We sell home-office furniture in North America and want a traditional desk lamp with an adjustable arm to sell beside it.
Customers read and write under it and change its position several times a day.

1. Volume: 40,000 lamps a year.
2. Factory cost: 20 US dollars at most, bulb included.
3. Look: black and brass-coloured, with no cord on show between base and shade.
4. Position: with the shade pointing straight down, its rim can be set anywhere from 100 mm to 320 mm above the desk. The shade's centre stays at least 180 mm from the base's centre.
5. Light: with the rim 100 mm up, the bulb directly lights a circle at least 500 mm across on the desk.
6. Bulb: 120 V, 9 W LED, type A19 with an E26 cap, up to 60 mm across and 112.7 mm long. No part of it may stand below the rim.
7. Adjustment: arm and shade stay where they are put. No tools; anything tightened by hand needs 0.8 N m at most. Moving the arm takes no more than 15 N.
8. Stability: the lamp stays upright on a slope of 8 degrees in its worst position.
9. Size and mass: the base, with all that projects from it except the cord, fits a 190 mm square. The lamp weighs 3.5 kg at most.
10. Rough use: it survives being lifted by its shade (30 N) and a hand leaning on the arm (50 N).
11. Electrical: 2.5 m three-core cord with an earthed NEMA 5-15 plug. The switch is on the lamp, not on the cord. All metal that a hand can touch is earthed.
12. Surroundings: dry rooms, polished desks that must not be marked.

# The design

**What the arm has to carry**

1. Socket, bulb, shade and their joint come to about 0.41 kg, centred about 60 mm from the tilt joint. That joint must hold 0.41 × 9.81 × 0.06 = 0.24 N m. With the arm level and the head turned outward, the head pulls on the arm's pivot with 4.0 N × 0.277 m = 1.1 N m, and the arm itself adds 0.1 N m.

**Reaching from 100 to 320 mm**

2. A straight arm rocks on a fixed post. The pivot is 330 mm up, the tilt joint 217 mm out, and the arm swings 40 degrees each side of level. The joint therefore rises and falls 139 mm. The rim hangs 112 mm below it, so it reaches from 78 to 357 mm. Pointing straight down, the shade's centre is never closer than 217 × cos 40° + 44 = 210 mm.
3. A collar sliding on the post loses. The post would have to stand at least 320 + 112 = 432 mm tall, and the cord would need a long slot or would show.
4. A fully counterweighted arm needs no clamp, but it takes a tail weight of about 1.0 kg at 124 mm. That brings the lamp to about 3.7 kg, over the limit. I balance part of the load and hold the rest by friction.

**Holding the arm without a tool**

5. The pivot is two hollow zinc halves, 32 mm across, with a vulcanised-fibre friction washer between them. A wing key on an M6 bolt presses them together through two disc springs. The springs give 255 N when the pressure cap's rim meets the thrust washer; beyond that the key clamps solidly. Friction acts at mean radii of 13.5 and 8.5 mm: 255 N × 22 mm × 0.23 = 1.3 N m on the springs alone. I estimate 2.3 N m with 0.8 N m on the key.
6. Cap and thrust washer are splined to the fixed half, so the rocking arm cannot drag the key round.
7. The handle is solid steel, 0.38 kg. It takes 0.46 N m off the arm and, with the rod, leaves about 0.7 N m unbalanced. At 0.18 kg it would leave 1.0 N m, and moving the arm with the key barely eased would take (1.3 + 1.0) / 0.145 = 16 N, over your 15 N. It costs more than a hollow one, but it is the counterweight.
8. A lug between two ribs stops the arm at 40 degrees each way, which also limits how far the cores bend.

**Aiming the shade**

9. The tilt joint is a hinge, not a free ball, so the head cannot spin and wind up the cores inside. It tilts 50 degrees each way, more than the arm's 40, so the shade can point straight down at every height.
10. It has no key. Four disc springs in series press it with 260 N over a nylon washer, and their 0.9 mm of travel absorbs the scatter of the castings.

**Hiding the cord**

11. The cores run through pipe, pivot, arm and tilt joint into the cup. Every threaded tube joint is M10 × 1 lamp thread, so standard pipe, nuts and nipples fit. The arm is 10 mm steel tube with a 7 mm bore.
12. With the arm at its upper stop, lifting at the rim's far edge puts at most 30 N × 0.315 m = 9.5 N m on the arm's thread at the pivot. At its root, with a section modulus of 39 mm³, that is 240 MPa, so I choose S355 tube.

**Standing firm within 3.5 kg**

13. The base is a cast-iron weight under a drawn steel cover 160 mm across. A solid casting would weigh 3.3 kg and bring the lamp to about 4.7 kg, so it is pocketed to 1.7 kg.
14. One threaded pipe pulls pivot, post, trim ring, cover and weight together. The post can then be plain 16 mm tube with square ends.

**Covering the bulb and lighting the page**

15. The globe's centre lies 36 mm above the rim. To light 500 mm from 100 mm up, the shade's opening must be at least 131 mm; I make it 166 mm. The 93 mm depth covers the longest bulb at nominal sizes.
16. The shade is clamped on the socket's collar by a winged ring that fingers can reach. A strap in the cup keys the socket against turning.

**Brass colour at 20 dollars**

17. Solid brass is kept for the thin trim ring. The small knob is moulded in brass-coloured plastic, and the other brass-coloured pieces are plated zinc or steel.

**Making 40,000 a year**

- Pivot halves, tilt-joint halves, cap and key: zinc die castings with draft, threads tapped afterwards.
- Cover and cup: blanked, drawn and pierced, each from one sheet thickness. Trim ring: pressed.
- Shade: spun on a split mandrel, because its rim turns inward.
- Weight: sand cast with 2 degrees of draft, then drilled and tapped.
- Post and arm: sawn tube; the arm is then threaded on the lathe.
- Tail rod: cold formed, threads rolled. Handle: turned, then cross-drilled and tapped for its set screw.
- Thrust washer and strap: stamped. Friction washer and felt: die cut.
- Tilt washer, shade ring and knob: moulded; the ring's thread is cut on the lathe, the knob's is tapped.
- Painting: the shade's shoulder, the handle's threads and the faces that the pipe clamps are masked, so that they stay bare.
- Bought: pipe, cord bushes, nuts, nipple, bolt, screws, washers, springs, shims, earth stud and terminals, socket with switch, bulb, and cord with plug, bushing and clip.

**Putting it together**

1. Screw the pipe into the fixed pivot half. Pass it through post, trim ring, cover and weight, add the toothed washer, tighten and jam the two nuts, and push a cord bush into the pipe's foot.
2. Join moving pivot half, arm tube with its cord bush, and rear tilt half. Align the two axes and tighten the set screws.
3. Feed the cores through, then close the pivot with washers, springs, cap, bolt, shim and key.
4. Fasten strap and cup to the front tilt half with the nipple, feed the cores on into the cup, then close the tilt joint.
5. Fit the earth terminal, wire and seat the socket, and add nut and knob.
6. Fit shade, ring and bulb, then tail rod and handle, and tighten their two set screws.
7. Earth the weight and fit cord clip and bushing. Test, then glue on the felt.

**Check against the brief**

1. Volume: met; every process above suits 40,000 a year.
2. Cost: not costed; parts, tooling and assembly must be quoted and added up before release. Plated zinc and steel, standard lamp thread and bought electrical parts serve it.
3. Look and hidden cord: met; finishes are black and brass-coloured, and the cores run inside all the way.
4. Position: met; rim 78 to 357 mm, centre 210 mm or more.
5. Light: met for the shade's opening, about 630 mm; the lamp's own base and post stand in that circle, and the base reaches to 146 mm from its centre, inside the 500 mm too. Whether that will do is still to be asked of you.
6. Bulb: met at nominal sizes, but the longest ends only 0.9 mm inside the rim, so the spun shade's depth has to be checked in production. Before release the tolerances of shade and socket must be added up, and the shade deepened if they exceed that.
7. Adjustment:
   - Arm: to be tested; estimated 2.3 N m against 0.7.
   - Shade: to be tested; estimated 0.6 N m against 0.24, but only 0.3 with the loosest stack. The screw cannot be readjusted; if the shade slips, the springs need a thicker shim.
   - Hand force, 145 mm from the pivot: to be tested; about (1.3 + 0.7) / 0.145 = 14 N with the key barely eased, and (1.0 + 0.7) / 0.145 = 12 N with it eased half a turn. The friction in these sums is assumed, so the force must still be measured. From about two thirds of a turn on, the head can sink unless the handle is held. The key needs a stop before that point: now it even unscrews right off by hand and opens the pivot onto the cores.
   - Wear, at several moves a day: not shown; both joints must be cycled with the cores in them, for a number of moves to be agreed with you.
8. Stability: to be tested; estimated to tip at 21 degrees, with the arm about 20 degrees up. With the arm level, the load's line falls 0.7 / (3.1 × 9.81) = 23 mm from the axis, and the weight's edge is at 76 mm.
9. Size and mass: met; 166 mm over the cord bushing, about 3.1 kg, or 3.3 kg with cord and plug. The casting's spread must stay within the 0.2 kg left.
10. Rough use: missed for the column's hold on the base, the rest to be tested. The arm tube has 240 MPa against 355. Leaning on the handle can put 50 N × 0.123 m = 6.1 N m on the zinc stop, and lifting by the rim up to 30 N × 0.338 m = 10 N m, about 1,100 N at its lug. The tilt stop then takes up to 30 N × 0.112 m = 3.4 N m on a 3 mm zinc tab, whose strength must be worked out. Only friction keeps the column from turning on the base. The pipe must be keyed to both the weight and the fixed pivot half, or a column forced round can wind up the live cores. The form of that key has still to be worked out and tried: with the base held, 50 N sideways on the tilt joint twists the column with 50 N × 0.217 m = 11 N m. That is about 2,200 N at the pipe's 5 mm radius, on a wall 1.25 mm thick with the cores right behind it.
11. Electrical: plug and switch met. The cord is 2.5 m long, but only 1.8 m lies outside the lamp; unless you confirm that length, it must be bought 0.7 m longer. Earthing is to be measured on each lamp: post, trim ring and cover are bonded only through the faces that the pipe clamps, which are kept free of paint, the arm through sprung contacts, and the shade through its bare shoulder. Thread locker could insulate the handle, so each end of the tail rod has a set screw that bites bare metal, as the arm tube has. The knob is plastic, because a brass one would be earthed only through its stem's running fit in the switch neck.
12. Surroundings: met; felt under the base, nothing sealed.

The model that follows doesn't have the pipe's key or the wing key's stop, which hold up its release for safety.

design.py (build123d, millimetres) builds the pieces and their assembly, and ends with product, the parts list, where each made piece names the folder of its shop programs. Its other words: bodies: what moves as one, the first standing still; joins: how the copies of a body hold; joints: a tree, each at 0 in the pose drawn; holds_by: the pair that keeps a setting, or hand, or load; stops: copies that meet at the end of a range; cables: drawn only; order: each copy with the way it comes from, and how far; show: about six seconds of the product at work; comes_out: pulls right out; yearly: how many are made in a year; spec: the ratings, loads, sizes and flows of such a product. Part 1 of 2:

FILE: design.py
import math

from build123d import *


# Lamp thread M10 x 1 (IEC 60423), at every tube
THREAD, PITCH, THREAD_DRILL, THREAD_HOLE = 10, 1, 9, 10.5
DRILL_POINT = 118

# Base
BASE_D, BASE_TOP = 160, 27
COVER_H, COVER_EDGE = 25, 2.5
COVER_T = 0.8
FELT_D, FELT_T = 159, 1.5  # reaches under the cover's trimmed rim
WEIGHT_D, WEIGHT_RIM, WEIGHT_RIB, WEIGHT_EDGE, WEIGHT_FILLET, SAND_DRAFT = 155, 9, 6, 2, 3, 2
WEIGHT_H = BASE_TOP - COVER_T - FELT_T
RECESS_W, RECESS_H = 30, 18  # room for the base nut, the earth screw and the cord
BASE_SCREW_X, EARTH_Y, CLIP_Y = 6.5, 36, 51  # screws of the earth wire and the cord clip
CORD_Z = 12  # the cord leaves at the back
RING_D, RING_H = 31, 2
RING_T, RING_DISH = 0.5, 17.2  # the dish centres the post

# Column
PIVOT_Z, POST_D = 330, 16
POST_WALL, PIPE_L, PIPE_BORE = 1, 300, 7.5

# Boom pivot
DRUM_D, DRUM_EDGE = 32, 1.5
DRUM_H, DRUM_SEAM, DRUM_BORE, DRUM_FLOOR = 10, 0.4, 24, 2.5
DRAFT, CORE_DRAFT, SEAT_DRAFT, CAST_FILLET, SMALL_FILLET, NECK_GAP = 1.5, 2, 0.6, 0.8, 0.4, 0.4
NECK_L, NECK_WAIST, NECK_BEAD, NECK_END = 30, 13.5, 19, 17
NECK_SCREWED, NECK_CORE, NECK_CORE_DRAFT, CORD_WAY = 11.5, 8.5, 1.3, 9.2
POST_SPIGOT_D, POST_SPIGOT_L = 13.5, 3
CAP_D, CAP_TOP = 22, 15.5
CAP_H, SEAT_DEEP = 4.5, 0.3
DRIVE_D, DRIVE_ROOT, DRIVE_L, SPLINES, SPLINE_W, DRIVE_PLAY = 10, 8.4, 5.2, 6, 2.4, 0.1  # cap and thrust washer are splined to the spigot
JOURNAL, JOURNAL_L, PLAY, SPIGOT_ROOT = 12, 2.3, 0.3, 13
BOLT_HOLE, SQUARE_HOLE, SQUARE_DEEP = 6.2, 6.7, 5
LUG_W, LUG_REACH, RIB_W, RIB_H, SWING = 4, 11.2, 3.5, 6, 40  # boom stop
FIBRE_T, FRICTION_D, THRUST_T = 1, 30, 1.2
KEY_SPAN, KEY_T, KEY_HUB = 34, 2.2, 15
KEY_H, KEY_HUB_H, KEY_STEM, KEY_WING_D = 21, 16.5, 10, 17
KEY_THREAD, KEY_PITCH, KEY_DRILL, KEY_TAPPED, KEY_DRILLED = 6, 1, 5, 11.5, 13

# Boom and tail
BOOM_ANGLE, KEY_ANGLE = 35, 66
REACH, TAIL = 217, 160  # from the pivot to the knuckle and to the handle's tip
TUBE_BORE, TUBE_CHAMFER, BORE_CHAMFER = 7, 0.7, 0.3
SET_L, NECK_SET_X, STUB_SET_X, SET_BOSS = 4, 26.5, 14.5, 6  # set screws at the back keep the boom's two joints parallel and bond them to it
HANDLE_L, HANDLE_SMALL, HANDLE_BIG, HANDLE_EDGE, HANDLE_CROWN = 90, 20, 33, 5, 1  # solid: it is the counterweight
HANDLE_SCREWED, HANDLE_SET = 14, 7  # a set screw at each end of the tail rod bonds the handle to the pivot

# Head knuckle
BALL_D, STUB_D, REAR_STUB, FRONT_STUB = 21, 13, 18, 19
STUB_OFFSET = 2  # each stub stands off the seam, so that the cores run straight in, clear of the other half's rim
BALL_BORE, REAR_ROOM, FRONT_ROOM, ROOM_EDGE, WINDOW, WINDOW_FLARE = 16, 4, 5, 2.5, 8, 3  # room for the cores
REAR_SCREWED, FRONT_SCREWED = 6.5, 7.5  # all the thread that the short stubs have room for; it strips at twice the load that yields the tube
BALL_WASHER = (19.2, 15.6, 1)  # outside, inside, thickness
BALL_JOURNAL, BALL_PLAY, BALL_SPIGOT_ROOT = 6, 0.1, 6.4
SPRING_SEAT, SPRING_SINK, BALL_FLAT = 6.3, 13, 7.7
SCREW_D, SCREW_PITCH, SCREW_DRILL, SCREW_L, SCREW_TAPPED, SCREW_DRILLED = 3, 0.5, 2.5, 8, 8.2, 9.7
TAB_ANGLE, TAB_W, TAB_REACH, TAB_TIP, STOP_W, STOP_H, TILT = 115, 3, 7, 2.8, 2, 4.5, 50  # head stop, above the spigot; the cores pass below it

# Head
CUP_D, CUP_H, CUP_EDGE, CUP_SIDE_HOLE = 50, 41, 2.5, 21.5
SHADE_D, SHADE_H = 172, 93
CUP_T, SHADE_T, SHADE_EDGE, SHADE_SUNK = 1, 0.6, 1.8, 0.15
LIP_W, LIP_RISE = 3, 0.3  # the shade's rim is rolled inward
STRAP_W, STRAP_T, STRAP_BEND, STRAP_LEG, STUD_X = 14, 1.2, 1.2, 29, -16.4  # the strap keys the socket, seats the nipple and carries the earth stud
SHADE_RING_D, SHADE_RING_H, SHADE_RING_BORE, SKIRT_H, SKIRT_FLARE, SKIRT_T = 46, 10, 37.5, 20, 3, 2.4
WINGS, WING_T, WING_H, WING_IN, WING_OUT = 4, 3.6, 38, 30.5, 39  # the ring's wings reach out of the throat, between bulb and shade
SHADE_THROAT, SHADE_SHOULDER = (26, -21, 35), (85.5, -56.5, 38)  # radius, height, blend
KNOB_D, KNOB_H, KNOB_EDGE, KNOB_GAP = 14, 17.5, 1, 0.5
KNOB_SKIRT, KNOB_SKIRT_H, KNOB_DRILL, KNOB_TAPPED, KNOB_DRILLED = 12, 4.5, 3.3, 8, 9.5
KNOB_CORE = (3.6, 5.2, 15)  # inner and outer radius and top of the hollow that keeps the moulded walls thin

# Bought: socket E26 (IEC 60061) with a barrel thread 40 x 2.5 (IEC 60399), and a rotary switch with a brass neck and two locating pips
SWITCH_NECK, SWITCH_PITCH, SWITCH_NECK_L, SWITCH_D, NECK_FOOT = 8, 0.75, 5, 24, (14, 3, 1.5)  # foot: across, depth, thickness
PIP_D, PIP_X = 3.5, 8.5
STEM_D, STEM_IN, STEM_THREAD, STEM_PITCH, STEM_SCREWED = 5, 10, 4, 0.7, 6.5
SOCKET_D, COLLAR_D, BARREL, BARREL_PITCH, BARREL_BORE, BARREL_L = 31, 47.5, 40, 2.5, 34, 12
COLLAR_Z = CUP_H - SHADE_SUNK - CUP_T - STRAP_T  # the shade is clamped on the collar as its shoulder meets the cup's rim
SHELL, SHELL_PITCH, CONTACT_Z, TERMINAL_Z = 26.2, 3.63, 18, 9.5
# Bought: bulb A19 E26
BULB_D, BULB_L, BULB_CAP_L, BULB_NECK, BULB_SEAM = 60, 108, 23, 29, 62
# Bought: fasteners and springs
BOLT_L, BOLT_THREAD_L, SQUARE, SQUARE_L = 35, 18, 6, 4
NUT, SWITCH_NUT = (THREAD, 14, 3), (SWITCH_NECK, 10, 2)  # thread, across flats, height
NIPPLE_L, NIPPLE_HEAD, NIPPLE_BORE = 10, (13, 2), 7  # head: across flats, height
EARTH_D, EARTH_DRILL, SHORT_SCREW_L, STUD_L = 4, 3.3, 8, 8
SMALL_NUT, PAN_HEAD = (EARTH_D, 7, 3.2), {3: (5.6, 2.4), 4: (8, 3.1)}
CLIP_WASHER, LARGE_WASHER, KEY_SHIM, BALL_SHIM = (9, 4.3, 0.8), (9, 3.2, 0.8), (14, 8, 0.5), (12, 6, 0.5)  # outside, inside, thickness
TOOTHED, SMALL_TOOTHED, TOOTHED_T = (14, 10.2), (8, 4.3), 0.5
DISC_T, DISC_FITTED, DISC_DRAWN = 0.5, 0.65, 0.85  # disc springs, in pairs, in series; they are drawn into what they press
KEY_SPRING = (20, 10.2)  # 1.15 high when free: 255 N as fitted, and still 190 N with the key eased half a turn
BALL_SPRING = (12.5, 6.2)  # 0.85 high when free: 260 N once the screw is home on the spigot
BALL_PAIR = 1.25  # fitted height of each of the knuckle's two pairs, whose travel takes up the scatter of castings and washer
TUBE_BUSH_BORE, TUBE_BUSH_RIM, TUBE_BUSH_L = 6.5, 8.7, 2.5
# Bought: cord SVT 18/3 with plug NEMA 5-15P, its bushing, clip and ring terminals
CORD_D, CORE_D, SLEEVE_D = 6.2, 2, 2.6
PLUG_W, PLUG_D, PLUG_GRIP, PLUG_L, PLUG_BLADES_Y = 26, 27, 26, 46, 5.2
BUSH_HOLE, BUSH_FLATS, BUSH_HEAD_T, BUSH_L, BUSH_BORE = 11.1, 10, 6, 15, 6
CLIP_D, CLIP_W, CLIP_T, CLIP_REACH, CLIP_L = 6, 10, 1.2, 11, 16
EYE, CRIMP_D, CRIMP_START, CRIMP_END = (8, 4.3, 0.75), 3.3, 7, 17

POST_Z = BASE_TOP + RING_T
POST_L = PIVOT_Z - NECK_L - POST_Z
PIPE_Z = PIVOT_Z - NECK_L + NECK_SCREWED - PIPE_L
TUBE_START = NECK_L - NECK_SCREWED
BOOM_L = REACH - REAR_STUB + REAR_SCREWED - TUBE_START
ROD_L = TAIL - HANDLE_L + HANDLE_SCREWED - TUBE_START
RUN_OUT = 1.5 * PITCH
CAP_Y, CAP_POCKET = DRUM_H + THRUST_T, 2 * DISC_FITTED  # the key's springs lie under the cap, whose rim bears once the key is tight
KEY_Y = CAP_Y + CAP_H - SEAT_DEEP + KEY_SHIM[2]
UP = (Align.CENTER, Align.CENTER, Align.MIN)
DOWN = (Align.CENTER, Align.CENTER, Align.MAX)


def tan(degrees):
    return math.tan(math.radians(degrees))


def section(*corners):
    """A half section in the XZ plane, from corners (x, z) or (x, z, radius)."""
    with BuildSketch(Plane.XZ) as half:
        Polygon(*[c[:2] for c in corners], align=None)
        for x, z, *radius in corners:
            if radius:
                fillet(half.vertices().sort_by_distance((x, z, 0))[0], radius[0])
    return half.sketch


def sheet(corners, thickness):
    """The half section of a pressing, under a line of corners that runs outward from the axis."""
    with BuildSketch(Plane.XZ) as half:
        with BuildLine():
            FilletPolyline(*[c[:2] for c in corners], radius=[c[2] for c in corners[1:-1]])
            offset(amount=thickness, side=Side.RIGHT)
        make_face()
    return half.sketch


def drilled(d, depth):
    """A drilled hole with its point, from z = 0 down."""
    return revolve(section((0, 1), (d / 2, 1), (d / 2, -depth), (0, -depth - d / 2 / tan(DRILL_POINT / 2))), Axis.Z, mode=Mode.PRIVATE)


def tapped(d, depth, drill, drill_depth):
    """A tapped hole from z = 0 down."""
    with BuildPart() as hole:
        add(drilled(drill, drill_depth))
        with Locations((0, 0, -depth)):
            Cylinder(d / 2, depth + 1, align=UP)
    return hole.part


def ring(outside, inside, height):
    with BuildPart() as part:
        with BuildSketch():
            Circle(outside / 2)
            Circle(inside / 2, mode=Mode.SUBTRACT)
        extrude(amount=height)
    return part.part


# ---- Base and column

COVER_LINE = [(THREAD_HOLE / 2, COVER_H), (BASE_D / 2, COVER_H, COVER_EDGE), (BASE_D / 2, 0)]
COVER_CORD_Z = CORD_Z - (BASE_TOP - COVER_H)
BASE_SCREWS = [(BASE_SCREW_X, EARTH_Y), (BASE_SCREW_X, CLIP_Y)]
RING_LINE = [(THREAD_HOLE / 2, RING_T), (RING_DISH / 2, RING_T, 2 * RING_T), (RING_DISH / 2 + RING_H - RING_T, RING_H, 3 * RING_T),
             (RING_D / 2, RING_H, 3 * RING_T), (RING_D / 2, 0.2)]


def make_base_cover():
    with BuildPart() as cover:
        revolve(sheet(COVER_LINE, COVER_T), Axis.Z)
        with BuildSketch(Plane.XZ):  # hole with two flats for the cord bushing
            with Locations((0, COVER_CORD_Z)):
                Circle(BUSH_HOLE / 2)
                Rectangle(BUSH_HOLE, BUSH_FLATS, mode=Mode.INTERSECT)
        extrude(amount=-BASE_D, mode=Mode.SUBTRACT)
    return cover.part


def make_weight(machined=True):
    r = WEIGHT_D / 2
    with BuildSketch() as pockets:  # the ribs between them carry the felt
        Circle(r - WEIGHT_RIM)
        Circle(RECESS_W / 2 + WEIGHT_RIB, mode=Mode.SUBTRACT)
        Rectangle(RECESS_W + 2 * WEIGHT_RIB, r, align=(Align.CENTER, Align.MIN), mode=Mode.SUBTRACT)
        Rectangle(WEIGHT_D, WEIGHT_RIB, mode=Mode.SUBTRACT)
        Rectangle(WEIGHT_RIB, WEIGHT_D, mode=Mode.SUBTRACT)
        fillet(pockets.vertices(), WEIGHT_FILLET + 1)
    with BuildSketch() as channel:  # nut recess and cord channel
        SlotCenterPoint((0, r / 2), (0, r), RECESS_W)
    with BuildPart() as rooms:
        extrude(pockets.sketch + channel.sketch, RECESS_H, dir=(0, 0, 1), taper=SAND_DRAFT)
        roofs = [room.fillet(WEIGHT_FILLET, room.edges().group_by(Axis.Z)[-1]) for room in rooms.solids()]
    with BuildPart() as weight:
        revolve(section((0, 0), (r - WEIGHT_H * tan(SAND_DRAFT), 0), (r, WEIGHT_H, WEIGHT_EDGE), (0, WEIGHT_H)), Axis.Z)
        add(roofs, mode=Mode.SUBTRACT)
        if machined:
            Hole(THREAD_HOLE / 2)
            with Locations(*BASE_SCREWS):
                Hole(EARTH_D / 2)
    return weight.part


def make_felt_pad():
    with BuildPart() as pad:
        Cylinder(FELT_D / 2, FELT_T, align=UP)
    return pad.part


def make_trim_ring():
    with BuildPart() as trim:
        revolve(sheet(RING_LINE, RING_T), Axis.Z)
    return trim.part


def make_post():
    return ring(POST_D, POST_D - 2 * POST_WALL, POST_L)


# ---- Boom pivot: each half has its axis along z, its outer face up and its necks along x


CORE_END = TUBE_START - 2 * RUN_OUT


def neck_core(mouth, start):
    """The cored cord passage of a neck, along x from its mouth inward."""
    r = NECK_CORE / 2
    return revolve(section((start, 0), (start, r - (mouth - start) * tan(NECK_CORE_DRAFT)), (mouth, r), (mouth + 1, r), (mouth + 1, 0)), Axis.X, mode=Mode.PRIVATE)


def cord_way(bore, end):
    """The trough, open to the parting, in which the cores pass from a neck under the other half's rim."""
    return revolve(section((bore / 2 - 2, 0), (bore / 2 - 2, CORD_WAY / 2), (end, CORD_WAY / 2), (end, 0)), Axis.X, mode=Mode.PRIVATE)


def neck_thread(mouth, screwed):
    return Pos(mouth, 0, 0) * Rot(0, 90, 0) * tapped(THREAD, screwed + RUN_OUT, THREAD_DRILL, screwed + 2 * RUN_OUT)


def neck_relief(d, top):
    """Room for the other half, under the necks."""
    r = d / 2 + NECK_GAP
    return revolve(section((0, top), (r, top), (r + d / 2 * tan(CORE_DRAFT), top - d / 2), (0, top - d / 2)), Axis.Z, mode=Mode.PRIVATE)


def drum(neck_angles):
    """A hollow drum with coved and beaded necks, and a seat for the friction washer."""
    r, face, inside, roof = DRUM_D / 2, DRUM_SEAM / 2, DRUM_BORE / 2, DRUM_H - DRUM_FLOOR
    root, bead, collar = inside + 1, NECK_L - 4, NECK_L - 1.2
    with BuildSketch(Plane.XZ) as profile:
        with BuildLine():
            ThreePointArc((root, NECK_WAIST / 2 + 0.5), (r + 1.5, NECK_WAIST / 2), (bead, NECK_BEAD / 2 - 0.4))
            ThreePointArc((bead, NECK_BEAD / 2 - 0.4), (bead + 1.3, NECK_BEAD / 2), (collar, NECK_END / 2 + 0.3))
            RadiusArc((collar, NECK_END / 2 + 0.3), (NECK_L, NECK_END / 2 - 0.3), 1.3)
            Polyline((NECK_L, NECK_END / 2 - 0.3), (NECK_L, 0), (root, 0), (root, NECK_WAIST / 2 + 0.5))
        make_face()
    neck = revolve(profile.sketch, Axis.X, mode=Mode.PRIVATE)
    with BuildPart() as half:
        outline = section((0, -DRUM_H), (r + DRUM_H * tan(DRAFT), -DRUM_H), (r - DRUM_H * tan(DRAFT), DRUM_H, DRUM_EDGE), (0, DRUM_H))
        revolve(Rot(0, 0, -90) * outline, Axis.Z)
        for angle in neck_angles:
            add(Rot(0, 0, angle) * Rot(180, 0, 0) * neck)
        fillet(half.edges().filter_by(GeomType.BSPLINE), SMALL_FILLET)
        add(neck_relief(DRUM_D, face), mode=Mode.SUBTRACT)
        Cylinder((FRICTION_D + PLAY) / 2, FIBRE_T, mode=Mode.SUBTRACT)
        revolve(section((0, 0), (inside, 0), (inside - roof * tan(CORE_DRAFT), roof, CAST_FILLET), (0, roof)), Axis.Z, mode=Mode.SUBTRACT)
        for angle in neck_angles:
            add(Rot(0, 0, angle) * cord_way(DRUM_BORE, CORE_END), mode=Mode.SUBTRACT)
    return half.part


POST_MOUTH = NECK_L + POST_SPIGOT_L
JOURNAL_END = -(DRUM_H - DRUM_FLOOR - PLAY + JOURNAL_L)
SPIGOT_END = JOURNAL_END - DRIVE_L


def drive(play):
    with BuildSketch() as outline:
        Circle((DRIVE_D + play) / 2)
        with PolarLocations((DRIVE_ROOT + play) / 2, SPLINES):
            Rectangle(DRIVE_D, SPLINE_W - play, align=(Align.MIN, Align.CENTER), mode=Mode.SUBTRACT)
    return outline.sketch


def make_fixed_half(machined=True):
    roof, journal = DRUM_H - DRUM_FLOOR, (JOURNAL - PLAY) / 2
    with BuildPart() as lug:  # boom stop, tied to spigot, floor and wall
        with BuildSketch(Plane.XY.offset(1 - roof)):
            Rectangle(DRUM_BORE / 2 + 1, LUG_W, align=(Align.MAX, Align.CENTER))
        extrude(amount=2 * roof, taper=-DRAFT)
        revolve(section((LUG_REACH, -roof), (DRUM_D, -roof), (DRUM_D, FIBRE_T), (LUG_REACH + (roof + FIBRE_T) * tan(DRAFT), FIBRE_T)), Axis.Z, mode=Mode.SUBTRACT)
    with BuildPart() as half:
        add(drum([0]))
        revolve(section((0, roof + 1), (SPIGOT_ROOT / 2 + 2, roof + 1), (SPIGOT_ROOT / 2 + 2, roof), (SPIGOT_ROOT / 2, roof, CAST_FILLET),
                        (journal, JOURNAL_END + JOURNAL_L), (journal - JOURNAL_L * tan(SEAT_DRAFT), JOURNAL_END), (0, JOURNAL_END)), Axis.Z)  # spigot on which the moving half turns
        extrude(Pos(0, 0, JOURNAL_END) * drive(0), -DRIVE_L, taper=SEAT_DRAFT)
        add(lug.part)
        fillet(half.edges(Select.NEW), SMALL_FILLET)
        revolve(section((NECK_L, 0), (NECK_L, POST_SPIGOT_D / 2), (POST_MOUTH, POST_SPIGOT_D / 2), (POST_MOUTH, 0)), Axis.X)  # centres the post
        with BuildSketch(Plane.XY.offset(DRUM_H)):  # keeps the square neck of the bolt, DIN 603, from turning
            RectangleRounded(SQUARE_HOLE, SQUARE_HOLE, SMALL_FILLET)
        extrude(amount=-SQUARE_DEEP, taper=SEAT_DRAFT, mode=Mode.SUBTRACT)
        with Locations((0, 0, SPIGOT_END)):
            Cone(BOLT_HOLE / 2 - 0.25, BOLT_HOLE / 2 - 0.8, DRUM_H - SPIGOT_END, align=UP, mode=Mode.SUBTRACT)
        add(neck_core(POST_MOUTH, CORE_END), mode=Mode.SUBTRACT)
        if machined:
            Hole(BOLT_HOLE / 2)
            add(neck_thread(POST_MOUTH, NECK_SCREWED + POST_SPIGOT_L), mode=Mode.SUBTRACT)
    return half.part


def make_moving_half(machined=True):
    roof = DRUM_H - DRUM_FLOOR
    with BuildPart() as half:
        add(drum([0, 180]))
        for side in (1, -1):  # ribs that stop the lug
            with BuildSketch(Plane.XY.offset(roof - RIB_H).rotated((0, 0, side * SWING + 90))):
                with Locations((DRUM_BORE / 2 - 1.5, side * ((LUG_W + RIB_W) / 2 + (RIB_H - 1) * tan(DRAFT)))):
                    Rectangle(6, RIB_W)
            extrude(amount=RIB_H + 1, taper=-DRAFT)
        Hole(JOURNAL / 2)
        for turn in (Rot(0, 0, 0), Rot(0, 0, 180)):
            add(turn * neck_core(NECK_L, CORE_END), mode=Mode.SUBTRACT)
            if machined:
                add(turn * neck_thread(NECK_L, NECK_SCREWED), mode=Mode.SUBTRACT)
        if machined:
            with Locations((-NECK_SET_X, 0, 0), (NECK_SET_X, 0, 0)):
                Cylinder(SCREW_D / 2, NECK_BEAD, align=DOWN, mode=Mode.SUBTRACT)
    return half.part


def make_friction_washer():
    return ring(FRICTION_D, DRUM_BORE, FIBRE_T)


def make_thrust_washer():
    with BuildPart() as washer:
        Cylinder(CAP_D / 2, THRUST_T, align=UP)
        extrude(drive(DRIVE_PLAY), THRUST_T, mode=Mode.SUBTRACT)
    return washer.part

def make_pressure_cap():
    with BuildPart() as cap:
        revolve(section((0, 0), (CAP_D / 2, 0), (CAP_D / 2 - 0.1, CAP_POCKET + 0.6, 1), (CAP_TOP / 2, CAP_H), (0, CAP_H)), Axis.Z)
        Cylinder((KEY_SPRING[0] + PLAY) / 2, CAP_POCKET, align=UP, mode=Mode.SUBTRACT)
        # The key bears on a wide shim, where friction (r 5.6) outweighs the thread's (r 3.1) both ways: rocking the boom cannot walk it off
        with Locations((0, 0, CAP_H)):
            Cylinder((KEY_SHIM[0] + PLAY) / 2, SEAT_DEEP, align=DOWN, mode=Mode.SUBTRACT)
        extrude(drive(DRIVE_PLAY), CAP_H, mode=Mode.SUBTRACT)
    return cap.part


def key_core():
    return Cone(KEY_DRILL / 2 - 0.05, KEY_DRILL / 2 - 0.4, KEY_DRILLED, align=UP, mode=Mode.PRIVATE)


def make_wing_key(machined=True):
    with BuildPart() as wing:
        with BuildSketch(Plane.XZ):
            with Locations((0, KEY_H - KEY_WING_D / 2)):
                SlotOverall(KEY_SPAN, KEY_WING_D)
        extrude(amount=KEY_T / 2, both=True)
        fillet([e for f in wing.faces().filter_by(Axis.Y) for e in f.edges()], KEY_T / 2 - 0.2)
    with BuildPart() as key:
        revolve(section((0, 0), (KEY_HUB / 2, 0), (KEY_HUB / 2, 2.5, 1.5), (KEY_STEM / 2, 4.5, 2), (KEY_STEM / 2 - 0.5, KEY_HUB_H, 4), (0, KEY_HUB_H)), Axis.Z)
        add(wing.part)
        add(key_core(), mode=Mode.SUBTRACT)
        if machined:
            add(Rot(180, 0, 0) * tapped(KEY_THREAD, KEY_TAPPED, KEY_DRILL, KEY_DRILLED), mode=Mode.SUBTRACT)
    return key.part

# ---- Boom and tail


def make_boom():
    with BuildPart() as boom:
        Cylinder(THREAD / 2, BOOM_L, align=UP)
        chamfer(boom.edges().filter_by(GeomType.CIRCLE), TUBE_CHAMFER)
        Hole(TUBE_BORE / 2)
        chamfer(boom.edges().filter_by(GeomType.CIRCLE).group_by(SortBy.RADIUS)[0].sort_by(Axis.Z)[-1], BORE_CHAMFER)  # spares the cord
        add(Rot(180, 0, 0) * drilled(PIPE_BORE, TUBE_BUSH_L + PLAY), mode=Mode.SUBTRACT)  # seat of the bush at the knuckle
    return boom.part


ROLLED_D = THREAD - 0.65 * PITCH


def make_tail_rod():
    with BuildPart() as rod:
        Cylinder(THREAD / 2, ROD_L, align=UP)
        chamfer(rod.edges().filter_by(GeomType.CIRCLE), TUBE_CHAMFER)
        for shoulder, way in ((NECK_SCREWED, -1), (ROD_L - HANDLE_SCREWED, 1)):  # the rolled threads stop short of the body
            revolve(section((THREAD / 2, shoulder), (ROLLED_D / 2, shoulder + way * 0.6), (ROLLED_D / 2, shoulder + way * RUN_OUT), (THREAD / 2, shoulder + way * RUN_OUT)),
                    Axis.Z, mode=Mode.SUBTRACT)
    return rod.part


HANDLE_LINE = [(0, 0), (HANDLE_SMALL / 2, 0, 1), (HANDLE_BIG / 2, HANDLE_L - HANDLE_CROWN, HANDLE_EDGE), (HANDLE_SMALL / 4, HANDLE_L, HANDLE_BIG), (0, HANDLE_L)]


def make_handle():
    with BuildPart() as handle:
        revolve(section(*HANDLE_LINE), Axis.Z)
        add(Rot(180, 0, 0) * tapped(THREAD, HANDLE_SCREWED + RUN_OUT, THREAD_DRILL, HANDLE_SCREWED + 3 * RUN_OUT), mode=Mode.SUBTRACT)
        with Locations((0, 0, HANDLE_SET)):
            Cylinder(SCREW_D / 2, HANDLE_BIG, rotation=(-90, 0, 0), align=UP, mode=Mode.SUBTRACT)
    return handle.part


# ---- Head knuckle: each half has its axis along z, its dome up and its stub along x

STUB_CORE_END = REAR_STUB - REAR_SCREWED - 2 * RUN_OUT
BALL_RIM, BALL_SEAT = DRUM_SEAM / 2 - STUB_OFFSET, BALL_WASHER[2] / 2 - STUB_OFFSET
SPRING_TOP = SPRING_SEAT + BALL_SHIM[2] + 2 * BALL_PAIR
BALL_SPIGOT_L = 2 * STUB_OFFSET + SPRING_TOP


def half_ball(stub, room):
    """A hollow half ball with a flared window to its stub, and a seat for the washer."""
    with BuildPart() as hollow:
        with BuildSketch(Plane.XY.offset(-STUB_OFFSET)) as outline:
            Circle(BALL_BORE / 2)
            SlotCenterPoint((BALL_D / 2, 0), (BALL_D / 2 + WINDOW / 2, 0), WINDOW)
            fillet(outline.vertices().filter_by_position(Axis.X, BALL_BORE / 2 - 1.5, BALL_BORE / 2), WINDOW_FLARE)
        extrude(amount=STUB_OFFSET + room, taper=CORE_DRAFT)
        fillet(hollow.edges().group_by(Axis.Z)[-1], ROOM_EDGE)
        split(bisect_by=Plane.YZ.offset(STUB_CORE_END), keep=Keep.BOTTOM)
    with BuildPart() as half:
        with Locations(Rot(0, 0, 180)):
            Sphere(BALL_D / 2)
        revolve(section((BALL_BORE / 2, 0), (BALL_BORE / 2, STUB_D / 2), (stub, STUB_D / 2, SMALL_FILLET), (stub, 0)), Axis.X)
        add(neck_relief(BALL_D, BALL_RIM), mode=Mode.SUBTRACT)
        with Locations((0, 0, BALL_SEAT)):
            Cylinder((BALL_WASHER[0] + 2 * BALL_PLAY) / 2, BALL_WASHER[2], align=DOWN, mode=Mode.SUBTRACT)
        add(hollow.part, mode=Mode.SUBTRACT)
    return half.part


def make_rear_knuckle(machined=True):
    foot = REAR_ROOM - STOP_H
    with BuildPart() as stops:
        for side in (1, -1):
            with BuildSketch(Plane.XY.offset(foot).rotated((0, 0, side * TILT - TAB_ANGLE))):
                with Locations((TAB_REACH, side * ((TAB_W + STOP_W) / 2 + (TAB_TIP - foot) * tan(DRAFT)))):
                    Rectangle(4.4, STOP_W)
            extrude(amount=STOP_H + 1, taper=-DRAFT)
        Sphere(BALL_D / 2 - 1, mode=Mode.INTERSECT)
    with BuildPart() as half:
        add(half_ball(REAR_STUB, REAR_ROOM))
        add(stops.part)
        split(bisect_by=Plane.XY.offset(BALL_FLAT), keep=Keep.BOTTOM)
        with Locations((0, 0, SPRING_SEAT)):
            Cylinder(SPRING_SINK / 2, BALL_FLAT, align=UP, mode=Mode.SUBTRACT)
        Hole((BALL_JOURNAL + BALL_PLAY) / 2)
        with Locations((STUB_SET_X, 0, 0)):
            Cone(SET_BOSS / 2 + 0.3, SET_BOSS / 2, THREAD / 2 + SET_L, align=UP)
        add(neck_core(REAR_STUB, STUB_CORE_END), mode=Mode.SUBTRACT)
        if machined:
            add(neck_thread(REAR_STUB, REAR_SCREWED), mode=Mode.SUBTRACT)
            with Locations((STUB_SET_X, 0, 0)):
                Cylinder(SCREW_D / 2, BALL_D, align=UP, mode=Mode.SUBTRACT)
    return half.part


def cup_saddle():
    """The side of the cup, on which the front stub sits and cannot twist."""
    return Pos(FRONT_STUB + CUP_D / 2, 0, 0) * Cylinder(CUP_D / 2, 2 * STUB_D, rotation=(90, 0, 0), mode=Mode.PRIVATE)


def make_front_knuckle(machined=True):
    root, journal, tip = BALL_SPIGOT_ROOT / 2, -2 * STUB_OFFSET - REAR_ROOM, -2 * STUB_OFFSET - TAB_TIP
    with BuildPart() as tab:  # head stop, tied to spigot, floor and wall
        with BuildSketch(Plane.XY.offset(tip).rotated((0, 0, TAB_ANGLE - 180))):
            Rectangle(BALL_BORE / 2 + 1, TAB_W, align=(Align.MIN, Align.CENTER))
        extrude(amount=FRONT_ROOM + 1 - tip, taper=-DRAFT)
        revolve(section((0, tip), (TAB_REACH, tip), (TAB_REACH - tip * tan(DRAFT), BALL_SEAT + 1), (BALL_BORE / 2 + 0.5, BALL_SEAT + 1),
                        (BALL_BORE / 2 - 0.5, FRONT_ROOM + 0.5), (0, FRONT_ROOM + 0.5)), Axis.Z, mode=Mode.INTERSECT)
    with BuildPart() as half:
        add(half_ball(FRONT_STUB + 2, FRONT_ROOM))
        add(cup_saddle(), mode=Mode.SUBTRACT)
        revolve(section((0, FRONT_ROOM + 1), (root + 1, FRONT_ROOM + 1), (root + 1, FRONT_ROOM), (root, FRONT_ROOM, CAST_FILLET), (BALL_JOURNAL / 2, journal),
                        (BALL_JOURNAL / 2 - (BALL_SPIGOT_L + journal) * tan(SEAT_DRAFT), -BALL_SPIGOT_L), (0, -BALL_SPIGOT_L)), Axis.Z)  # spigot: carries the rear half and the springs
        add(tab.part)
        with Locations((0, 0, -BALL_SPIGOT_L)):
            Cone(SCREW_DRILL / 2 - 0.15, SCREW_DRILL / 2 - 0.4, 2.5 * SCREW_DRILL, align=UP, mode=Mode.SUBTRACT)
        add(neck_core(FRONT_STUB, STUB_CORE_END), mode=Mode.SUBTRACT)
        if machined:
            add(neck_thread(FRONT_STUB, FRONT_SCREWED), mode=Mode.SUBTRACT)
            add(Pos(0, 0, -BALL_SPIGOT_L) * Rot(180, 0, 0) * tapped(SCREW_D, SCREW_TAPPED, SCREW_DRILL, SCREW_DRILLED), mode=Mode.SUBTRACT)
    return half.part


def make_knuckle_washer():
    """Takes the wear of the tilt, and stands into the room, so that the cores cross the seam on rounded nylon."""
    outside, inside, t = BALL_WASHER
    with BuildPart() as washer:
        revolve(section((inside / 2, -t / 2, 0.4 * t), (outside / 2, -t / 2), (outside / 2, t / 2), (inside / 2, t / 2, 0.4 * t)), Axis.Z)
    return washer.part


# ---- Head

SWITCH_HOLE, NIPPLE_HOLE, SHADE_HOLE = SWITCH_NECK + PLAY, THREAD + PLAY, BARREL + 0.5
STRAP_X = math.sqrt((CUP_D / 2 - CUP_T) ** 2 - (STRAP_W / 2) ** 2)  # both edges of the strap's leg bite on the cup's wall
STRAP_END = STUD_X - 1.5 * EARTH_D
STRAP_HOLES = [(0, SWITCH_HOLE), (PIP_X, PIP_D + 0.2), (-PIP_X, PIP_D + 0.2), (STUD_X, EARTH_D)]
CUP_LINE = [(SWITCH_HOLE / 2, 0), (CUP_D / 2, 0, CUP_EDGE), (CUP_D / 2, -CUP_H)]
SHADE_LINE = [(SHADE_HOLE / 2, 0), (CUP_D / 2, 0, SHADE_EDGE), SHADE_THROAT, SHADE_SHOULDER,
              (SHADE_D / 2, LIP_RISE - SHADE_H, SHADE_EDGE), (SHADE_D / 2 - LIP_W, -SHADE_H)]


def make_socket_cup():
    with BuildPart() as cup:
        revolve(sheet(CUP_LINE, CUP_T), Axis.Z)
        with BuildSketch(Plane.YZ):
            with Locations((0, -CUP_SIDE_HOLE)):
                Circle(NIPPLE_HOLE / 2)
        extrude(amount=CUP_D, mode=Mode.SUBTRACT)
    return cup.part


def make_socket_strap():
    with BuildPart() as strap:
        extrude(sheet([(STRAP_END, 0), (STRAP_X, 0, STRAP_BEND + STRAP_T), (STRAP_X, -STRAP_LEG)], STRAP_T), STRAP_W / 2, both=True)
        fillet(strap.edges().filter_by(Axis.Z).group_by(Axis.X)[0] + strap.edges().filter_by(Axis.X).group_by(Axis.Z)[0], STRAP_W / 2 - 1)
        for x, d in STRAP_HOLES:
            with Locations((x, 0)):
                Hole(d / 2)
        with Locations(Plane.YZ * Pos(0, CUP_T - CUP_SIDE_HOLE)):
            Hole(NIPPLE_HOLE / 2)
    return strap.part


def make_shade():
    with BuildPart() as shade:
        revolve(sheet(SHADE_LINE, SHADE_T), Axis.Z)
    return shade.part


SKIRT_IN = SHADE_RING_D / 2 + SKIRT_FLARE - SKIRT_T
RING_INSIDE = [(BARREL / 2 + 0.3, SHADE_RING_H), (SKIRT_IN, SKIRT_H), (WING_IN, WING_H)]


def make_shade_ring(machined=True):
    r = SHADE_RING_D / 2
    with BuildPart() as wings:
        with BuildSketch(Plane.XY.offset(WING_H)):
            with PolarLocations(BARREL / 2, WINGS):
                Rectangle(WING_OUT, WING_T, align=(Align.MIN, Align.CENTER))
        extrude(amount=-WING_H, taper=SEAT_DRAFT)
        revolve(section((r - 1, SHADE_RING_H - 4), (r + SKIRT_FLARE + 2, SKIRT_H), (WING_OUT - 0.3, WING_H - 8, 4), (WING_OUT, WING_H),
                        *RING_INSIDE[:0:-1]), Axis.Z, mode=Mode.INTERSECT)
    with BuildPart() as shade_ring:
        revolve(section((SHADE_RING_BORE / 2, 0), (r - 0.2, 0), (r, SHADE_RING_H), (r + SKIRT_FLARE, SKIRT_H), *RING_INSIDE[1::-1],
                        (SHADE_RING_BORE / 2 + 0.1, SHADE_RING_H - 1)), Axis.Z)
        add(wings.part)
        if machined:
            Hole(BARREL / 2)  # barrel thread 40 x 2.5, IEC 60399
    return shade_ring.part


def make_knob():
    inside, outside, top = KNOB_CORE
    with BuildPart() as knob:
        revolve(section((0, 0), (KNOB_D / 2, 0, 0.2), (KNOB_D / 2 - KNOB_H * tan(SEAT_DRAFT), KNOB_H, KNOB_EDGE), (0, KNOB_H)), Axis.Z)
        Cylinder(KNOB_SKIRT / 2, KNOB_SKIRT_H, align=UP, mode=Mode.SUBTRACT)  # covers the switch nut
        revolve(section((inside, KNOB_SKIRT_H - 1), (outside, KNOB_SKIRT_H - 1), (outside - 0.2, top), (inside + 0.2, top)), Axis.Z, mode=Mode.SUBTRACT)
        add(Pos(0, 0, KNOB_SKIRT_H) * Rot(180, 0, 0) * tapped(STEM_THREAD, KNOB_TAPPED, KNOB_DRILL, KNOB_DRILLED), mode=Mode.SUBTRACT)
    return knob.part


# ---- Bought parts


def make_lamp_tube(length):
    with BuildPart() as tube:
        Cylinder(THREAD / 2, length, align=UP)
        chamfer(tube.edges().filter_by(GeomType.CIRCLE), 0.5)
        Hole(PIPE_BORE / 2)
    return tube.part


def make_nipple():
    across_flats, height = NIPPLE_HEAD
    with BuildPart() as nipple:
        with BuildSketch():
            RegularPolygon(across_flats / 2, 6, major_radius=False)
        extrude(amount=height)
        Cylinder(THREAD / 2, NIPPLE_L, align=DOWN)
        chamfer(nipple.edges().sort_by(Axis.Z)[0], 0.5)
        Hole(NIPPLE_BORE / 2)
        fillet(nipple.edges().filter_by(GeomType.CIRCLE).group_by(SortBy.RADIUS)[0], 0.6)
    return nipple.part


def make_nut(d, across_flats, height):
    with BuildPart() as nut:
        with BuildSketch():
            RegularPolygon(across_flats / 2, 6, major_radius=False)
            Circle(d / 2, mode=Mode.SUBTRACT)
        extrude(amount=height)
    return nut.part


def make_toothed_washer(outside, inside):
    with BuildPart() as washer:
        with BuildSketch():
            Circle(outside / 2)
            Circle(inside / 2, mode=Mode.SUBTRACT)
            with PolarLocations(inside / 2, 10):
                Rectangle(1.6, inside / 8, mode=Mode.SUBTRACT)
        extrude(amount=TOOTHED_T)
    return washer.part


def make_disc_spring(outside, inside):
    with BuildPart() as disc:
        revolve(section((outside / 2, 0), (outside / 2, DISC_T), (inside / 2, DISC_DRAWN), (inside / 2, DISC_DRAWN - DISC_T)), Axis.Z)
    return disc.part


def make_pivot_bolt():
    dome = (8**2 + 3.5**2) / (2 * 3.5)
    with BuildPart() as bolt:
        with Locations((0, 0, 3.5 - dome)):
            Sphere(dome)
        split(bisect_by=Plane.XY, keep=Keep.TOP)
        Box(SQUARE, SQUARE, SQUARE_L, align=DOWN)
        Cylinder(5.35 / 2, BOLT_L - BOLT_THREAD_L, align=DOWN)
        with Locations((0, 0, BOLT_THREAD_L - BOLT_L)):
            Cylinder(KEY_THREAD / 2, BOLT_THREAD_L, align=DOWN)
        chamfer(bolt.edges().sort_by(Axis.Z)[0], 0.6)
    return bolt.part


def make_stud(d, length):
    with BuildPart() as stud:
        Cylinder(d / 2, length, align=UP)
        chamfer(stud.edges().sort_by(Axis.Z)[-1], 0.12 * d)
    return stud.part


def make_set_screw():
    with BuildPart() as screw:
        add(Rot(180, 0, 0) * make_stud(SCREW_D, SET_L))
        with BuildSketch():
            RegularPolygon(SCREW_D / 4, 6, major_radius=False)
        extrude(amount=-SET_L / 2, mode=Mode.SUBTRACT)
    return screw.part


def make_pan_screw(d, length):
    across, high = PAN_HEAD[d]
    with BuildPart() as screw:
        revolve(section((0, 0), (across / 2, 0), (across / 2, high, 0.55 * high), (0, high)), Axis.Z)
        add(Rot(180, 0, 0) * make_stud(d, length))
        with Locations((0, 0, high)):
            Box(1.1 * d, 0.22 * d, d / 2, align=DOWN, mode=Mode.SUBTRACT)
            Box(0.22 * d, 1.1 * d, d / 2, align=DOWN, mode=Mode.SUBTRACT)
    return screw.part


def make_switch_neck():
    across, deep, t = NECK_FOOT
    with BuildPart() as neck:
        with Locations((0, 0, deep + t)):
            Cylinder(across / 2, t, align=DOWN)
            Cylinder(SWITCH_NECK / 2, deep + t + SWITCH_NECK_L, align=DOWN)
        Hole(STEM_D / 2 + 0.05)
    return neck.part


def make_socket_body():
    """The face that seats on the strap lies on z = 0; the bulb screws in from +z. The collar centres in the cup, and the shade is clamped on it."""
    mouth, floor = COLLAR_Z + BARREL_L, CONTACT_Z - 1.5
    with BuildPart() as body:
        revolve(section((STEM_D / 2 + 0.05, 0), (SWITCH_D / 2, 0), (SWITCH_D / 2, floor - 1),
                        (SOCKET_D / 2, floor + 4), (SOCKET_D / 2, COLLAR_Z - 3), (COLLAR_D / 2, COLLAR_Z - 3), (COLLAR_D / 2, COLLAR_Z), (BARREL / 2, COLLAR_Z),
                        (BARREL / 2, mouth), (BARREL_BORE / 2, mouth), (BARREL_BORE / 2, CONTACT_Z + BULB_CAP_L - 1), (SHELL / 2 + 0.5, CONTACT_Z + BULB_CAP_L - 1),
                        (SHELL / 2 + 0.5, floor + 5), (SHELL / 2 - 4, floor), (0, floor), (0, STEM_IN), (STEM_D / 2 + 0.05, STEM_IN)), Axis.Z)
        with Locations((PIP_X, 0), (-PIP_X, 0)):
            Cylinder(PIP_D / 2, STRAP_T - 0.1, align=DOWN)
        add(make_switch_neck(), mode=Mode.SUBTRACT)
    return body.part


def make_screw_shell():
    return ring(SHELL + 1, SHELL, BULB_CAP_L - 7)


def make_centre_contact():
    with BuildPart() as contact:
        Cylinder(3.5, 1.5, align=DOWN)
    return contact.part


def make_terminal():
    with BuildPart() as terminal:
        Box(7, 7, 0.6, align=UP)
        Cylinder(3, 2.6, align=UP)
        with Locations((0, 0, 2.6)):
            Box(6, 0.8, 0.8, align=DOWN, mode=Mode.SUBTRACT)
    return terminal.part


STEM_SHOULDER = STRAP_T + CUP_T + KNOB_GAP + KNOB_SKIRT_H


def make_switch_stem():
    with BuildPart() as stem:
        with Locations((0, 0, STEM_IN)):
            Cylinder(STEM_D / 2, STEM_IN + STEM_SHOULDER, align=DOWN)
        Cylinder(STEM_THREAD / 2, STEM_SHOULDER + STEM_SCREWED, align=DOWN)
    return stem.part


def make_bulb_cap():
    r = SHELL / 2
    with BuildPart() as cap:
        revolve(section((0, 0), (4, 0), (5, 1.2), (6.5, 1.2), (10.5, 4), (r - 0.8, 4.4), (r, 6), (r, BULB_CAP_L), (0, BULB_CAP_L)), Axis.Z)
    return cap.part


def make_bulb_housing():
    below = BULB_L - BULB_D / 2 - BULB_SEAM
    rim = math.sqrt((BULB_D / 2) ** 2 - below**2)
    with BuildPart() as housing:
        with BuildSketch(Plane.XZ):
            with BuildLine():
                side = Spline((BULB_NECK / 2, BULB_CAP_L), (rim, BULB_SEAM), tangents=((0.05, 1), (below, rim)))
                Polyline(side @ 0, (0, BULB_CAP_L), (0, BULB_SEAM), side @ 1)
            make_face()
        revolve(axis=Axis.Z)
    return housing.part


def make_bulb_globe():
    with BuildPart() as globe:
        with Locations((0, 0, BULB_L - BULB_D / 2)):
            Sphere(BULB_D / 2)
            Sphere(BULB_D / 2 - 1.2, mode=Mode.SUBTRACT)
        split(bisect_by=Plane.XY.offset(BULB_SEAM), keep=Keep.TOP)
    return globe.part

def make_tube_bush():
    # its ring barb, 8.1 across when free, is drawn squeezed into the tube
    bore, shank, barb, rim = TUBE_BUSH_BORE / 2, PIPE_BORE / 2 - 0.1, PIPE_BORE / 2 + 0.02, TUBE_BUSH_RIM / 2
    with BuildPart() as bush:
        revolve(section((bore, TUBE_BUSH_L), (shank, TUBE_BUSH_L), (barb, TUBE_BUSH_L - 0.4), (barb, 0.4), (shank, 0.4), (shank, 0), (rim, 0), (rim, -0.6), (bore, -0.6, 0.5)), Axis.Z)
    return bush.part


def make_cord_bushing():
    tail, panel = BUSH_L - BUSH_HEAD_T, COVER_T + 0.3
    with BuildPart() as bushing:
        revolve(section((0, 0), (BUSH_HOLE / 2 - 0.1, 0), (BUSH_HOLE / 2 - 0.1, -panel), (BUSH_HOLE / 2 + 0.5, -panel), (BUSH_HOLE / 2 - 0.9, -tail), (0, -tail)), Axis.Z)
        Box(2 * BUSH_HOLE, BUSH_FLATS - 0.2, 2 * BUSH_L, mode=Mode.INTERSECT)
        with BuildSketch():
            Circle(BUSH_HOLE / 2 + 1.5)
            Rectangle(2 * BUSH_HOLE, BUSH_FLATS + 2.4, mode=Mode.INTERSECT)
        extrude(amount=BUSH_HEAD_T)
        with BuildSketch():
            Circle(BUSH_BORE / 2)
        extrude(amount=BUSH_L, both=True, mode=Mode.SUBTRACT)
        Box(2 * BUSH_HOLE, 0.3, tail, align=DOWN, mode=Mode.SUBTRACT)
    return bushing.part


def make_cord_clip():
    r = CLIP_D / 2 + CLIP_T
    with BuildPart() as clip:
        with BuildSketch(Plane.XZ):
            Rectangle(CLIP_L, 2 * CLIP_T, align=(Align.MIN, Align.MIN))
            with Locations((0, r)):
                Circle(r)
                Circle(CLIP_D / 2, mode=Mode.SUBTRACT)
        extrude(amount=CLIP_W / 2, both=True)
        with Locations((CLIP_REACH, 0)):
            Hole(2.2)
    return clip.part


def make_ring_terminal():
    outside, inside, t = EYE
    with BuildPart() as terminal:
        with BuildSketch():
            Circle(outside / 2)
            Rectangle(CRIMP_START - 0.2, 2.8, align=(Align.MIN, Align.CENTER))
            Circle(inside / 2, mode=Mode.SUBTRACT)
        extrude(amount=t)
        with BuildSketch(Plane.YZ.offset(CRIMP_START - 0.8)):
            with Locations((0, CRIMP_D / 2)):
                Circle(CRIMP_D / 2)
                Circle(CRIMP_D / 2 - t, mode=Mode.SUBTRACT)
        extrude(amount=4.8)
    return terminal.part


def make_terminal_sleeve():
    with BuildPart() as sleeve:
        with BuildSketch(Plane.YZ.offset(CRIMP_START)):
            with Locations((0, CRIMP_D / 2)):
                Circle(CRIMP_D / 2 + 0.5)
                Circle(CRIMP_D / 2 + 0.03, mode=Mode.SUBTRACT)
        extrude(amount=CRIMP_END - CRIMP_START)
        fillet(sleeve.edges().filter_by(GeomType.CIRCLE).group_by(Axis.X)[-1].sort_by(SortBy.RADIUS)[-1], 0.2)
    return sleeve.part

def make_plug_body():
    with BuildPart() as body:
        with BuildSketch():
            RectangleRounded(PLUG_W, PLUG_D, 7.8)
        extrude(amount=5)
        with BuildSketch(Plane.XY.offset(5)):
            RectangleRounded(PLUG_W, PLUG_D, 7.8)
        with BuildSketch(Plane.XY.offset(PLUG_GRIP)):
            RectangleRounded(CORD_D + 7, CORD_D + 5, 4.5)
        loft()
        for k in range(5):  # ribs of the bend relief
            with BuildSketch(Plane.XY.offset(PLUG_GRIP + 1.6 + 4 * k)):
                Circle(CORD_D / 2 + 2.5 - 0.3 * k)
            extrude(amount=2.4)
        Cylinder(CORD_D / 2 + 1, PLUG_L, align=UP)
    return body.part


def make_plug_contacts():  # NEMA 5-15P
    with BuildPart() as contacts:
        for x in (-6.35, 6.35):
            with BuildSketch(Plane.YZ.offset(x)):
                with Locations((PLUG_BLADES_Y, 0)):
                    Rectangle(6.35, 17.5, align=(Align.CENTER, Align.MAX))
                with Locations((PLUG_BLADES_Y, -11.7)):
                    Circle(1.6, mode=Mode.SUBTRACT)
            extrude(amount=0.76, both=True)
        with Locations((0, PLUG_BLADES_Y - 11.89)):
            Cylinder(4.75 / 2, 20.6, align=DOWN)
        fillet(contacts.faces().sort_by(Axis.Z)[0].edges(), 1.9)
    return contacts.part


# ---- Places

FRONT, BACK, ALONG = Rot(90, 0, 0), Rot(-90, 0, 0), Rot(0, 90, 0)  # turn a piece's z toward the viewer, away, and toward the tail
PIVOT = Pos(0, 0, PIVOT_Z)
BOOM = PIVOT * Rot(0, BOOM_ANGLE, 0)
BOOM_END = BOOM * Pos(-TUBE_START - BOOM_L, 0, 0) * ALONG
KNUCKLE = BOOM * Pos(-REACH, -STUB_OFFSET, 0)
REAR = KNUCKLE * Pos(0, STUB_OFFSET, 0) * BACK
CUP = KNUCKLE * Pos(-FRONT_STUB - CUP_D / 2, -STUB_OFFSET, CUP_SIDE_HOLE)
ROOF, DOWNWARD = Pos(0, 0, FELT_T + RECESS_H), Rot(180, 0, 0)
STRAP = CUP * Pos(0, 0, -CUP_T)
SOCKET = STRAP * Pos(0, 0, -STRAP_T) * DOWNWARD
BULB = SOCKET * Pos(0, 0, CONTACT_Z)
NIPPLE = CUP * Pos(STRAP_X - STRAP_T - TOOTHED_T, 0, -CUP_SIDE_HOLE) * Rot(0, -90, 0)
SHADE = SOCKET * Pos(0, 0, COLLAR_Z) * DOWNWARD
BASE_NUT = ROOF * DOWNWARD
BASE_EARTH, CLIP_SCREW = (ROOF * Pos(*place) * DOWNWARD for place in BASE_SCREWS)
CLIP = CLIP_SCREW * Pos(-CLIP_REACH, 0, 0)
CUP_EARTH = SOCKET * Pos(STUD_X, 0, 0)
RINGS = [BASE_EARTH * Pos(0, 0, TOOTHED_T) * Rot(0, 0, 130), BASE_EARTH * Pos(0, 0, TOOTHED_T + EYE[2]) * Rot(0, 0, 85), CUP_EARTH * Pos(0, 0, TOOTHED_T) * Rot(0, 0, 72)]
OVER_RINGS = [BASE_EARTH * Pos(0, 0, TOOTHED_T + 2 * EYE[2]), CUP_EARTH * Pos(0, 0, TOOTHED_T + EYE[2])]
KEY_SPRINGS = PIVOT * FRONT * Pos(0, 0, CAP_Y + CAP_POCKET / 2)
BALL_SPRINGS = [REAR * Pos(0, 0, SPRING_TOP - k * BALL_PAIR) for k in (1.5, 0.5)]
PLUG = Pos(0, BASE_D / 2 + 38, PLUG_W / 2) * ALONG

if __name__ == "__main__":
    key_spring, ball_spring, set_screw = make_disc_spring(*KEY_SPRING), make_disc_spring(*BALL_SPRING), make_set_screw()
    terminal, nut, toothed, tube_bush = make_terminal(), make_nut(*NUT), make_toothed_washer(*TOOTHED), make_tube_bush()
    short_screw, small_toothed, ring_terminal, sleeve = make_pan_screw(EARTH_D, SHORT_SCREW_L), make_toothed_washer(*SMALL_TOOTHED), make_ring_terminal(), make_terminal_sleeve()
    assembly = Compound(children=[
        Pos(0, 0, FELT_T) * make_weight(),  # Weight-1
        Pos(0, 0, BASE_TOP - COVER_H) * make_base_cover(),  # Base cover-1
        Pos(0, 0, 0) * make_felt_pad(),  # Felt pad-1
        Pos(0, 0, BASE_TOP) * make_trim_ring(),  # Trim ring-1
        Pos(0, 0, POST_Z) * make_post(),  # Post-1
        Pos(0, 0, PIPE_Z) * make_lamp_tube(PIPE_L),  # Threaded pipe-1
        BASE_NUT * toothed,  # Lock washer-1
        *[BASE_NUT * Pos(0, 0, TOOTHED_T + k * NUT[2]) * nut for k in range(2)],  # Lamp nut
        Pos(0, BASE_D / 2, CORD_Z) * BACK * make_cord_bushing(),  # Cord bushing-1
        PLUG * make_plug_body(),  # Plug body-1
        PLUG * make_plug_contacts(),  # Plug contacts-1
        CLIP * make_cord_clip(),  # Cord clip-1
        CLIP_SCREW * Pos(0, 0, 2 * CLIP_T) * ring(*CLIP_WASHER),  # Clip washer-1
        CLIP_SCREW * Pos(0, 0, 2 * CLIP_T + CLIP_WASHER[2]) * short_screw,  # Clip screw-1
        *[place * ring_terminal for place in RINGS],  # Earth terminal
        *[place * sleeve for place in RINGS],  # Terminal sleeve
        *[place * small_toothed for place in (BASE_EARTH, OVER_RINGS[0], CUP_EARTH, OVER_RINGS[1])],  # Earth washer
        OVER_RINGS[0] * Pos(0, 0, TOOTHED_T) * short_screw,  # Earth screw-1
        CUP_EARTH * Pos(0, 0, -STRAP_T) * make_stud(EARTH_D, STUD_L),  # Earth stud-1
        OVER_RINGS[1] * Pos(0, 0, TOOTHED_T) * make_nut(*SMALL_NUT),  # Earth nut-1
        PIVOT * BACK * Rot(0, 0, 90) * make_fixed_half(),  # Fixed pivot half-1
        PIVOT * BACK * Pos(0, 0, DRUM_H) * make_pivot_bolt(),  # Pivot bolt-1
        PIVOT * FRONT * Pos(0, 0, -FIBRE_T / 2) * make_friction_washer(),  # Friction washer-1
        BOOM * FRONT * make_moving_half(),  # Moving pivot half-1
        PIVOT * FRONT * Pos(0, 0, DRUM_H) * Rot(0, 0, 90) * make_thrust_washer(),  # Thrust washer-1
        *[KEY_SPRINGS * side * Pos(0, 0, -DISC_DRAWN) * key_spring for side in (Rot(0, 0, 0), DOWNWARD)],  # Key spring
        PIVOT * FRONT * Pos(0, 0, CAP_Y) * Rot(0, 0, 90) * make_pressure_cap(),  # Pressure cap-1
        PIVOT * FRONT * Pos(0, 0, KEY_Y - KEY_SHIM[2]) * ring(*KEY_SHIM),  # Key shim-1
        PIVOT * FRONT * Pos(0, 0, KEY_Y) * Rot(0, 0, -KEY_ANGLE) * make_wing_key(),  # Wing key-1
        BOOM_END * make_boom(),  # Boom-1
        *[BOOM * Pos(x, THREAD / 2 + SET_L, 0) * BACK * set_screw for x in (-NECK_SET_X, STUB_SET_X - REACH, NECK_SET_X, TAIL - HANDLE_L + HANDLE_SET)],  # Set screw
        BOOM * Pos(TUBE_START, 0, 0) * ALONG * make_tail_rod(),  # Tail rod-1
        BOOM * Pos(TAIL - HANDLE_L, 0, 0) * ALONG * make_handle(),  # Handle-1
        REAR * make_rear_knuckle(),  # Rear knuckle-1
        KNUCKLE * BACK * make_knuckle_washer(),  # Knuckle washer-1
        KNUCKLE * Pos(0, -STUB_OFFSET, 0) * FRONT * Rot(0, 0, 180) * make_front_knuckle(),  # Front knuckle-1
        REAR * Pos(0, 0, SPRING_SEAT) * ring(*BALL_SHIM),  # Knuckle shim-1
        *[pair * side * ball_spring for pair in BALL_SPRINGS for side in (DOWNWARD, Rot(0, 0, 0))],  # Knuckle spring
        REAR * Pos(0, 0, SPRING_TOP) * ring(*LARGE_WASHER),  # Screw washer-1
        REAR * Pos(0, 0, SPRING_TOP + LARGE_WASHER[2]) * make_pan_screw(SCREW_D, SCREW_L),  # Knuckle screw-1
        NIPPLE * make_nipple(),  # Nipple-1
        *[end * tube_bush for end in (Pos(0, 0, PIPE_Z), BOOM_END)],  # Tube bush
        CUP * make_socket_cup(),  # Socket cup-1
        STRAP * make_socket_strap(),  # Socket strap-1
        NIPPLE * Pos(0, 0, -TOOTHED_T) * toothed,  # Lock washer-2
        SOCKET * make_socket_body(),  # Socket body-1
        SOCKET * make_switch_neck(),  # Switch neck-1
        BULB * Pos(0, 0, 6) * make_screw_shell(),  # Screw shell-1
        BULB * make_centre_contact(),  # Centre contact-1
